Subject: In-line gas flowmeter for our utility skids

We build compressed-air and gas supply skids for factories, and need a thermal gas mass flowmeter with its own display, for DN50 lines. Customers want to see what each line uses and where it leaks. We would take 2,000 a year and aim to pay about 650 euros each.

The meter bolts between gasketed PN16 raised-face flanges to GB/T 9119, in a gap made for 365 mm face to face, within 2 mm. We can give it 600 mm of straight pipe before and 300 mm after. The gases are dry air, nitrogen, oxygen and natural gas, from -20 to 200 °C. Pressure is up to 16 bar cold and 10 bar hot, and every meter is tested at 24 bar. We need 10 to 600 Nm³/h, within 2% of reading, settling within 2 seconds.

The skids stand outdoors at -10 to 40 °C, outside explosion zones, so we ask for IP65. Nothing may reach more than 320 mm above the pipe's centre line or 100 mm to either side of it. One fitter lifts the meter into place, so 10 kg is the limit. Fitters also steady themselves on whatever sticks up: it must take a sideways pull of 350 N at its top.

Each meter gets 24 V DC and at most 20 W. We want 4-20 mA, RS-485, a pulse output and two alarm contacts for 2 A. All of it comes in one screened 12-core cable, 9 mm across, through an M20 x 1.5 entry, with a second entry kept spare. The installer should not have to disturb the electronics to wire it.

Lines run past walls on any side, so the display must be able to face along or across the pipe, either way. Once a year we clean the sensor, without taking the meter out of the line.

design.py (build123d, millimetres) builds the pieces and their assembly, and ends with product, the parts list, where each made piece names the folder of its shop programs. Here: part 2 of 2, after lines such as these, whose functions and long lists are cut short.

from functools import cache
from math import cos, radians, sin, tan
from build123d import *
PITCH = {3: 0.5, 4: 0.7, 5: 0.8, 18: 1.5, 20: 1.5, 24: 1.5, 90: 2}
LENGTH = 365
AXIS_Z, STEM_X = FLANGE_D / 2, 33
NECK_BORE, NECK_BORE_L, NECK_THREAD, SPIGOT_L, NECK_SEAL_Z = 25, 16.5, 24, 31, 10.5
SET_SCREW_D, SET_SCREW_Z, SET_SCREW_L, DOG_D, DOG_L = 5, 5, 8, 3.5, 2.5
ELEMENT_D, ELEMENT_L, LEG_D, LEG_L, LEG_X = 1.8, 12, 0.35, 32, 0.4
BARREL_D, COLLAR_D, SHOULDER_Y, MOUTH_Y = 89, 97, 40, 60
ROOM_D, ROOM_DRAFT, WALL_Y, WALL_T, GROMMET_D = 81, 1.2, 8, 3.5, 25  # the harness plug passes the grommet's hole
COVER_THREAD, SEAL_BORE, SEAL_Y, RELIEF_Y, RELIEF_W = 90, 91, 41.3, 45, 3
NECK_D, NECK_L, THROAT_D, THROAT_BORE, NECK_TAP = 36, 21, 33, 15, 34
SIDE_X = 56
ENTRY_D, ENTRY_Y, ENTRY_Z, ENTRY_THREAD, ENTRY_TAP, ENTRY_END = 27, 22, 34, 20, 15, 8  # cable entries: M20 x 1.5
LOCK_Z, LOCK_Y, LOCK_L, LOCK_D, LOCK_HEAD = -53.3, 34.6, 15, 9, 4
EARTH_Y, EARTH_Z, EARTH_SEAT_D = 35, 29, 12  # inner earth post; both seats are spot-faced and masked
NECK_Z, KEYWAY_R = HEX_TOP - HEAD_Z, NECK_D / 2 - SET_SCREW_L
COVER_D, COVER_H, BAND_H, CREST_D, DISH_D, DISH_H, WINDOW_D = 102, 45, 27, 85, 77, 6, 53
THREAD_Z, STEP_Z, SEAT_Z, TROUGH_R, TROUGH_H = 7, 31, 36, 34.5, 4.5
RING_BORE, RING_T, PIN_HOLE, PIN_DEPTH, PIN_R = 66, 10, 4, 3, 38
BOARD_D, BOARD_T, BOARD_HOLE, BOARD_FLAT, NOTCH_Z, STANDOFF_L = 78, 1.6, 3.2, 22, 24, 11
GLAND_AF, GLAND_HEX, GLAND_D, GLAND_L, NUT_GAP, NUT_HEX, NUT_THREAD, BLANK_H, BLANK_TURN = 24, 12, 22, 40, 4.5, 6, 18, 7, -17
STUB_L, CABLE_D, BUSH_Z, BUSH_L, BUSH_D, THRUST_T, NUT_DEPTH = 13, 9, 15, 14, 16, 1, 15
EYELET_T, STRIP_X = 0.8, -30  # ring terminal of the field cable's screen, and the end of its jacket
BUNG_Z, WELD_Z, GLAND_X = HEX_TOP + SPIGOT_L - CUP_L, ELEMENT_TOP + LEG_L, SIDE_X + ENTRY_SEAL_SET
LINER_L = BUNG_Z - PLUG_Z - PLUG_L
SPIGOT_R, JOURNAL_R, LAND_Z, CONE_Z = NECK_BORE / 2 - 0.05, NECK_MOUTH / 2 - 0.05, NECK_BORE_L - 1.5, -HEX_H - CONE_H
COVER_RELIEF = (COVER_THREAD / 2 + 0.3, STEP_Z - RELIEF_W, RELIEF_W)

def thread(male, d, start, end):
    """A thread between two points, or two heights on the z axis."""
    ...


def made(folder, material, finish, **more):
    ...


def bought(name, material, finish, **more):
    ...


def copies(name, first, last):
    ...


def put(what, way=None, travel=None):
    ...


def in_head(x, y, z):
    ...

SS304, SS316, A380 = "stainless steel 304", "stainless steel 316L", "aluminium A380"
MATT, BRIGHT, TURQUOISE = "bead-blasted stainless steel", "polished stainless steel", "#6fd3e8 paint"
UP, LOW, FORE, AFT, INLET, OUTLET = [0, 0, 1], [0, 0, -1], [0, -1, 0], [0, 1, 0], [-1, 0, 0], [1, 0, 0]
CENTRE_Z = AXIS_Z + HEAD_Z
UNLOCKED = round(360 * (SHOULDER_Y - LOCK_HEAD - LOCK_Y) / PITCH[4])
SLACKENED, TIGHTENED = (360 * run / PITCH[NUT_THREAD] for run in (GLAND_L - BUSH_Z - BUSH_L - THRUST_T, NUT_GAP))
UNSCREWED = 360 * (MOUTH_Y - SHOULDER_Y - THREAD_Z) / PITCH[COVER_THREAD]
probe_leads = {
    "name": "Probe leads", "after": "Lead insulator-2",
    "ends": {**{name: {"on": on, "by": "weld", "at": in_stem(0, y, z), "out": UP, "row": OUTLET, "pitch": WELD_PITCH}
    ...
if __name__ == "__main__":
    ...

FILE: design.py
    # Pin to pin, in PVC wire for 105 C, with contacts SPH-002T. Its two loops, and that of the probe leads,
    # let each board be plugged 60 mm off its posts, outside the housing's mouth.
    board_link = {
        "name": "Board link", "after": "Clip screw-1",
        "ends": {"terminal": {"board": "Terminal board-1", "ref": "J3"}, "main": {"board": "Main board-1", "ref": "J1"}},
        "holds": {"wall": {"by": "Grommet-1", "at": in_head(0, WALL_Y + WALL_T / 2, 0), "along": FORE, "after": "Grommet-1"}},
        "runs": [{"via": ["terminal", 100, in_head(17, 19, -17), in_head(28, 19, 4), in_head(16, 26, 14),
                          "wall", 120, in_head(6, -14, 10), in_head(8, -8, 28), in_head(-12, -3, 24), "main"], "cover": "grey sleeve"}],
        "wires": [[net, f"terminal.{pin}", f"main.{pin}", wire, amps] for pin, (net, wire, amps) in enumerate((
            ("+24V", "AWG24 red", 0.5), ("GND", "AWG24 black", 0.5), ("COIL2", "AWG26 brown", 0.01), ("COIL1", "AWG26 orange", 0.01),
            ("PULSE", "AWG26 yellow", 0.005), ("RX", "AWG26 blue", 0.005), ("TX", "AWG26 violet", 0.005),
            ("DE", "AWG26 grey", 0.005), ("PWM", "AWG26 white", 0.005)), 1)]}

    # The installer's cable, from the gland's mouth inward: the meter is sold without it
    # Six pairs, and the screen's drain wire in a green-yellow sleeve, which is screwed down first and has the most slack.
    CORES = [("LOOP", "signals.1", "white", 0.02), ("LOOP_GND", "signals.2", "brown", 0.02),
             ("RS485_B", "signals.3", "grey", 0.06), ("RS485_A", "signals.4", "pink", 0.06),
             ("GND", "signals.5", "blue", 0.75), ("SUPPLY", "signals.6", "red", 0.75),
             ("PULSE_E", "signals.7", "black", 0.007), ("PULSE_IN", "signals.8", "violet", 0.007),
             ("RELAY1_A", "alarms.1", "green", 3), ("RELAY1_B", "alarms.2", "yellow", 3),
             ("RELAY2_A", "alarms.3", "grey-pink", 3), ("RELAY2_B", "alarms.4", "red-blue", 3), ("EARTH", "earth.1", "green-yellow", 0)]
    GRIP_X, OUTSIDE_X = -GLAND_X - BUSH_Z - BUSH_L / 2, -GLAND_X - GLAND_L - NUT_HEX
    field_cable = {
        "name": "Field cable", "after": "Gland nut-1",
        "ends": {"plant": {"by": "open", "at": in_head(OUTSIDE_X, ENTRY_Y, ENTRY_Z), "out": OUTLET},
                 "jacket": {"by": "strip", "at": in_head(STRIP_X, ENTRY_Y, ENTRY_Z), "along": OUTLET},
                 "signals": {"board": "Terminal board-1", "ref": "J1", "after": "Earth screw-2"},
                 "alarms": {"board": "Terminal board-1", "ref": "J2", "after": "Earth screw-2"},
                 "earth": {"on": "Earth screw-2", "by": "ring M4", "at": in_head(0, EARTH_Y, EARTH_Z), "out": INLET, "row": AFT,
                           "fitted_in_place": True}},
        "holds": {"gland": {"by": "Gland bush-1", "at": in_head(GRIP_X, ENTRY_Y, ENTRY_Z), "along": OUTLET, "after": "Earth screw-2"}},
        "runs": [["plant", GRIP_X - OUTSIDE_X, "gland", STRIP_X - GRIP_X, "jacket"],
                 ["jacket", 48, in_head(-14, 32, 32), in_head(-9, 48, 29), "signals"],
                 ["jacket", 68, in_head(0, 22, 37), in_head(15, 32, 31), "alarms"],
                 ["jacket", 80, in_head(-12, 18, 20), in_head(-15, 22, 2), in_head(-19, 31, 16), "earth"]],
        "cables": [{"kind": "12x0.34 screened cable, twisted pairs", "d": CABLE_D, "from": "plant", "to": "jacket",
                    "cores": [[net, str(k), str(k), colour, amps] for k, (net, _, colour, amps) in enumerate(CORES, 1)]}],
        "wires": [[net, f"jacket.{k}", to, f"0.34 mm2 {colour}", amps] for k, (net, to, colour, amps) in enumerate(CORES, 1)]}

    product = {
        "name": "Flanged thermal gas mass flowmeter DN50",
        "yearly": 2000,
        "pieces": {
            "Pipe": made("pipe", SS304, MATT),
            "Flange": made("flange", SS304, MATT),
            "Boss": made("boss", SS304, MATT),
            "Stem foot": made("stem_foot", SS304, BRIGHT),
            "Stem tube": made("stem_tube", SS304, BRIGHT),
            "Coupling": made("coupling", SS304, BRIGHT, threads=[thread(True, NECK_THREAD, SPIGOT_L, LAND_Z + RELIEF_W)]),
            "Potting": made("potting", "cast epoxy", "black plastic"),
            "Probe rod": made("probe_rod", SS316, "stainless steel"),
            "Tip plug": made("tip_plug", SS316, "stainless steel"),
            "Guard": made("guard", SS316, "stainless steel"),
            "Sheath": made("sheath", SS316, "stainless steel"),
            "Sheath cap": made("sheath_cap", SS316, "stainless steel"),
            "Housing": made("housing", A380, "#f2f1ee paint", threads=[
                *[thread(True, COVER_THREAD, (0, s * MOUTH_Y, 0), (0, s * (RELIEF_Y + RELIEF_W), 0)) for s in (-1, 1)],
                *[thread(False, ENTRY_THREAD, *[(s * x, ENTRY_Y, ENTRY_Z) for x in (SIDE_X, SIDE_X - ENTRY_TAP)]) for s in (-1, 1)],
                thread(False, NECK_THREAD, NECK_Z + NECK_BORE_L, NECK_Z + NECK_TAP)]),
            "Front cover": made("front_cover", A380, TURQUOISE, threads=[thread(False, COVER_THREAD, THREAD_Z, COVER_RELIEF[1])]),
            "Rear cover": made("rear_cover", A380, TURQUOISE, threads=[thread(False, COVER_THREAD, THREAD_Z, COVER_RELIEF[1])]),
            "Window seal": made("window_seal", "silicone", "black rubber"),
            "Window cushion": made("window_cushion", "silicone", "black rubber"),
            "Window ring": made("window_ring", "aluminium 6061-T6", "aluminium", threads=[thread(True, COVER_THREAD, RING_T, 0)]),
            "Main board": made("main_board", "FR4", "green plastic"),
            "Display board": made("display_board", "FR4", "green plastic"),
            "Terminal board": made("terminal_board", "FR4", "green plastic"),
            "Bezel": made("bezel", "ABS", "white plastic"),
            "Faceplate": made("faceplate", "PET", "#4f78f0 plastic"),
            "Nameplate": made("nameplate", SS304, "stainless steel"),
            "Heated RTD": bought("wire-wound platinum element Pt20, 1.8 x 12, 5 W, to 17 V", "ceramic Al2O3", "white ceramic"),
            "Reference RTD": bought("platinum element Pt1000, 1.8 x 12", "ceramic Al2O3", "white ceramic"),
            "Lead insulator": bought("twin-bore alumina tube 1.8 x 28", "ceramic Al2O3", "white ceramic"),
            "LCD": bought("LCD module 128 x 64, SPI, with LED backlight, 3.3 V 0.06 W", "glass", "#8c9688 plastic", grams=12),
            "Window": bought("toughened glass disc 78 x 8", "glass", "clear"),
            "Stacking socket": bought("socket strip 1 x 12, 2.54 pitch, 7 high", "PBT-GF30", "black plastic"),
            "Stacking header": bought("pin header 1 x 12, 2.54 pitch", "PBT-GF30", "black plastic"),
            "Standoff": bought("hexagon spacer M3 x 11, male and female, thread lock", "brass", "brass",
                               threads=[thread(True, 3, 0, -8), thread(False, 3, STANDOFF_L, STANDOFF_L - 7)]),
            "Grommet": bought("split grommet 4 x 25 for a wall of 3.5", "rubber NBR", "black rubber"),
            "Lead clip": bought("P-clip 3 for M3, nylon", "PA6", "black plastic"),
            "Stem liner": bought("braided glass-fibre sleeving 8 x 0.5, 130 long, to 450 C", "glass fibre", "white fabric", grams=2),
            "Lead bung": bought("silicone septum 14.3 x 3", "silicone", "white rubber"),
            "Dowel": bought("ISO2338 3x8", SS304, "stainless steel"),
            "Gland body": bought("cable gland M20 x 1.5, body", "nickel-plated brass", "chrome",
                                 threads=[thread(True, ENTRY_THREAD, 0, -STUB_L), thread(False, NUT_THREAD, GLAND_L, GLAND_L - NUT_DEPTH)]),
            "Gland bush": bought("cable gland M20 x 1.5, bush for cable 7 to 9", "rubber NBR", "black rubber"),
            "Gland washer": bought("cable gland M20 x 1.5, thrust washer", "nickel-plated brass", "chrome"),
            "Gland nut": bought("cable gland M20 x 1.5, pressure screw", "nickel-plated brass", "chrome",
                                threads=[thread(True, NUT_THREAD, GLAND_L + NUT_GAP, BUSH_Z + BUSH_L + THRUST_T)]),
            "Blanking plug": bought("blanking plug M20 x 1.5", "nickel-plated brass", "chrome", threads=[thread(True, ENTRY_THREAD, 0, -STUB_L)]),
            "Entry seal": bought("sealing washer M20, 24 x 1.5", "rubber NBR", "black rubber"),
            # The material named is the core's: the gas meets only the jacket
            "Stem seal": bought("O-ring 20.3 x 2.6 (AS568-117), PFA-jacketed, -60 to 260 C", "silicone", "white rubber"),
            "Cover O-ring": bought("ORING 87x2", "rubber NBR", "black rubber"),
            "Neck O-ring": bought("ORING 21.5x2", "rubber NBR", "black rubber"),
            "Stem screw": bought("ISO4762 M5x16", SS304, BRIGHT),
            "Spring washer": bought("spring washer DIN 7980 M5", SS304, BRIGHT),
            "Lock screw": bought("ISO4762 M4x8", SS304, "stainless steel"),
            "Set screw": bought("set screw with dog point ISO 4028 M5 x 8, 45H, zinc plated and baked, nylon patch", "zinc-plated steel", "chrome",
                                threads=[thread(True, SET_SCREW_D, 0, DOG_L - SET_SCREW_L)]),
            "Earth screw": bought("ISO7045 M4x10", SS304, "stainless steel"),
            "Earth washer": bought("ISO7089 M4", SS304, "stainless steel"),
            "Earth spring washer": bought("spring washer DIN 7980 M4", SS304, "stainless steel"),
            "Board screw": bought("ISO7045 M3x8, nylon patch", SS304, "stainless steel"),
            "Clip screw": bought("ISO7045 M3x8, nylon patch", SS304, "stainless steel"),
            "Plate screw": bought("ISO7045 M3x8, nylon patch", SS304, "stainless steel"),
        },
        "bodies": {
            "frame": ["Pipe-1"],
            "front cover": ["Front cover-1", "Window-1", "Window ring-1", "Window seal-1", "Window cushion-1"],
            "rear cover": ["Rear cover-1"],
            "front lock": ["Lock screw-1"],
            "rear lock": ["Lock screw-2"],
            "gland nut": ["Gland nut-1", "Gland washer-1"],  # the washer is only pushed along, and does not turn
        },
        "joins": [
            # Under argon: flanges by TIG inside and out, the saddle by keyhole plasma and dressed flush, stem and probe by laser.
            *[[name, "Pipe-1", "weld"] for name in ("Flange-1", "Flange-2", "Boss-1")],
            *[[f"Sheath-{k}", other, "weld"] for k in (1, 2) for other in (f"Sheath cap-{k}", "Tip plug-1")],
            ["Guard-1", "Tip plug-1", "weld"], ["Probe rod-1", "Tip plug-1", "weld"], ["Probe rod-1", "Stem foot-1", "weld"],
            ["Stem tube-1", "Stem foot-1", "weld"], ["Stem tube-1", "Coupling-1", "weld"],
            ["Heated RTD-1", "Sheath-1", "glue"], ["Reference RTD-1", "Sheath-2", "glue"],
            *[[f"Lead insulator-{k}", f"Sheath-{k}", "glue"] for k in (1, 2)],
            ["Potting-1", "Coupling-1", "glue"], ["Faceplate-1", "Bezel-1", "glue"],
            ["Window ring-1", "Front cover-1", "glue"],  # thread-locking compound
            ["Lead bung-1", "Coupling-1", "press"], ["Dowel-1", "Boss-1", "press"],
            # Soldered by pins through the boards, which are not drawn
            ["LCD-1", "Display board-1", "solder"],
            ["Stacking header-1", "Display board-1", "solder"], ["Stacking socket-1", "Main board-1", "solder"],
        ],
        "joints": [
            # A lock screw is backed out until its head jams on the cover's rim, and run in to free it.
            *[joint for k, (end, way) in enumerate((("front", FORE), ("rear", AFT)), 1) for joint in (
                {"name": f"{end} lock", "type": "screw", "on": "frame", "moves": f"{end} lock", "at": [STEM_X, way[1] * LOCK_Y, CENTRE_Z + LOCK_Z],
                 "axis": way, "pitch": PITCH[4], "range": [-UNLOCKED, 0]},
                {"name": f"{end} cover", "type": "screw", "on": "frame", "moves": f"{end} cover", "at": [STEM_X, way[1] * MOUTH_Y, CENTRE_Z],
                 "axis": way, "pitch": PITCH[COVER_THREAD], "range": [0, UNSCREWED], "comes_out": True, "after": {f"{end} lock": -UNLOCKED},
                 "holds_by": [f"Lock screw-{k}", f"{end.title()} cover-1"]})],
            # With a cable in the bush, the nut comes tight before its hexagon meets the body.
            {"name": "gland nut", "type": "screw", "on": "frame", "moves": "gland nut", "at": [STEM_X - SIDE_X - GLAND_L, ENTRY_Y, CENTRE_Z + ENTRY_Z],
             "axis": OUTLET, "pitch": PITCH[NUT_THREAD], "range": [-SLACKENED, TIGHTENED], "comes_out": True},
        ],
        "stops": [
            {"joint": "front cover", "at": 0, "between": ["Front cover-1", "Housing-1"]},
            {"joint": "rear cover", "at": 0, "between": ["Rear cover-1", "Housing-1"]},
            {"joint": "front lock", "at": 0, "between": ["Lock screw-1", "Front cover-1"]},
            {"joint": "rear lock", "at": 0, "between": ["Lock screw-2", "Rear cover-1"]},
            {"joint": "gland nut", "at": TIGHTENED, "between": ["Gland nut-1", "Gland body-1"]},
        ],
        "harnesses": [probe_leads, board_link, field_cable],
        "order": [
            put("Pipe-1"), put("Boss-1", UP, 20), put("Flange-1", INLET, 30), put("Flange-2", OUTLET, 30), put("Dowel-1", UP, 10),
            # One jig sets every weld of the probe square: a blade through the guard's windows that straddles the sheaths,
            # a pin in the foot's dowel hole and a tongue in a keyway.
            {"group": "probe", "steps": [
                put("Tip plug-1"),
                *[step for k in (1, 2) for step in (
                    {"group": f"sheath {k}", "steps": [put(f"Sheath-{k}"), put(f"Sheath cap-{k}", LOW, 5)]}, put(f"@sheath {k}", LOW, 15))],
                put("Guard-1", LOW, 45),
                # While the plug is open, the sheaths are filled with cement from the bottom, and the elements set, cured and tested.
                put(["Heated RTD-1", "Reference RTD-1"], UP, 40), put(copies("Lead insulator", 1, 2), UP, LEG_L),
                {"group": "stem", "steps": [
                    put("Stem foot-1"), put("Probe rod-1", LOW, 10), put("Stem tube-1", UP, 10), put("Coupling-1", UP, 10),
                    put("Stem liner-1", LOW, LINER_L + 10)]},
                # The pairs, welded to the elements' legs, are threaded through liner and bung; they get sleeve and plug once potted.
                put("@stem", UP, 15), put("Lead bung-1", UP, 25), {"put": ["Potting-1"], "in_place": "poured"}, put("Neck O-ring-1", UP, 25)]},
            put("Stem seal-1", UP, 10), put("@probe", UP, 90),
            *[{"put": [f"{name}-{k}"], "path": [[0, 0, 25], [30 * v for v in way]]}
              for k, way in ((1, OUTLET), (3, INLET), (2, AFT), (4, FORE)) for name in ("Spring washer", "Stem screw")],
            # The housing is screwed on while the leads stand loose in its throat; they are clipped only once it is keyed.
            put("Housing-1", UP, 35), put("Set screw-1", AFT, 10), put("Set screw-2", FORE, 10), put("Lead clip-1", FORE, 65), put("Clip screw-1", FORE, 70),
            # The board link is passed through the wall's hole with its plugs on, and the grommet shut round it.
            put("Grommet-1", AFT, 60), *[put(f"Earth {name}-1", INLET, 40) for name in ("washer", "spring washer", "screw")],
            {"group": "main", "steps": [put("Main board-1"), put("Stacking socket-1", FORE, 10)]},
            put("@main", FORE, 30), put(copies("Standoff", 1, 4), FORE, 30),
            {"group": "display", "steps": [put("Display board-1"), put("Stacking header-1", AFT, 10), put("LCD-1", FORE, 10)]},
            put("@display", FORE, 25), put("Bezel-1", FORE, 20), put(copies("Board screw", 1, 4), FORE, 15), put("Faceplate-1", FORE, 10),
            put("Terminal board-1", AFT, 30), put(copies("Board screw", 5, 8), AFT, 30),
            put("Cover O-ring-1", FORE, 30), put("Cover O-ring-2", AFT, 30), put("Lock screw-1", FORE, 35), put("Lock screw-2", AFT, 35),
            {"group": "glazed cover", "steps": [put("Front cover-1"), *[
                put(name, AFT, 40) for name in ("Window seal-1", "Window-1", "Window cushion-1", "Window ring-1")]]},
            put("@glazed cover", FORE, 30),
            put("Entry seal-1", INLET, 10), *[put(f"Gland {name}-1", INLET, 30) for name in ("body", "bush", "washer", "nut")],
            put("Entry seal-2", OUTLET, 10), put("Blanking plug-1", OUTLET, 20),
            put("Nameplate-1", OUTLET, 10), put(copies("Plate screw", 1, 4), OUTLET, 15),
            # The installer undoes and repeats these last steps, to fit the field cable.
            *[put(f"Earth {name}-2", AFT, 40) for name in ("washer", "spring washer", "screw")], put("Rear cover-1", AFT, 30),
        ],
        "show": [
            {"light": True, "seconds": 1.6},
            {"move": {"front lock": -UNLOCKED}, "seconds": 0.6},
            {"move": {"front cover": UNSCREWED}, "seconds": 1.6},
            {"move": {"front cover": 0}, "seconds": 1.6},
            {"move": {"front lock": 0}, "seconds": 0.6},
        ],
        "stands": False,
        "mounted": ["Flange-1", "Flange-2"],
        "spec": {
            "size": [LENGTH, 2 * (SHOULDER_Y + COVER_H), CENTRE_Z + COVER_D / 2], "grams": 9000,
            "mates": [["Flange-1", "PN16 flange 50", [-LENGTH / 2, 0, AXIS_Z], INLET],
                      ["Flange-2", "PN16 flange 50", [LENGTH / 2, 0, AXIS_Z], OUTLET],
                      *[["Housing-1", "M20x1.5", [STEM_X + way[0] * SIDE_X, ENTRY_Y, CENTRE_Z + ENTRY_Z], way] for way in (INLET, OUTLET)]],
            "wetted": ["Pipe-1", "Boss-1", "Stem seal-1", "Stem foot-1", "Probe rod-1", "Tip plug-1", "Guard-1",
                       *copies("Flange", 1, 2), *copies("Sheath", 1, 2), *copies("Sheath cap", 1, 2)],
            "meets": ["air", "N2", "O2", "natural gas"], "bar": 16, "range_c": [-40, 220],
            "hot": {"Heated RTD-1": 255, "Reference RTD-1": 220},
            "volts": 24, "watts": 8, "ip": 65, "ambient": 45, "celsius": [-20, 45], "use": "outdoor",
            "flows": [{"of": "air", "bar": 16, "in": [10 - LENGTH / 2, 0, AXIS_Z], "out": [LENGTH / 2 - 10, 0, AXIS_Z]}],
            "loads": [{"in": name, "bar": 24} for name in ("Pipe-1", "Boss-1")],
        },
    }
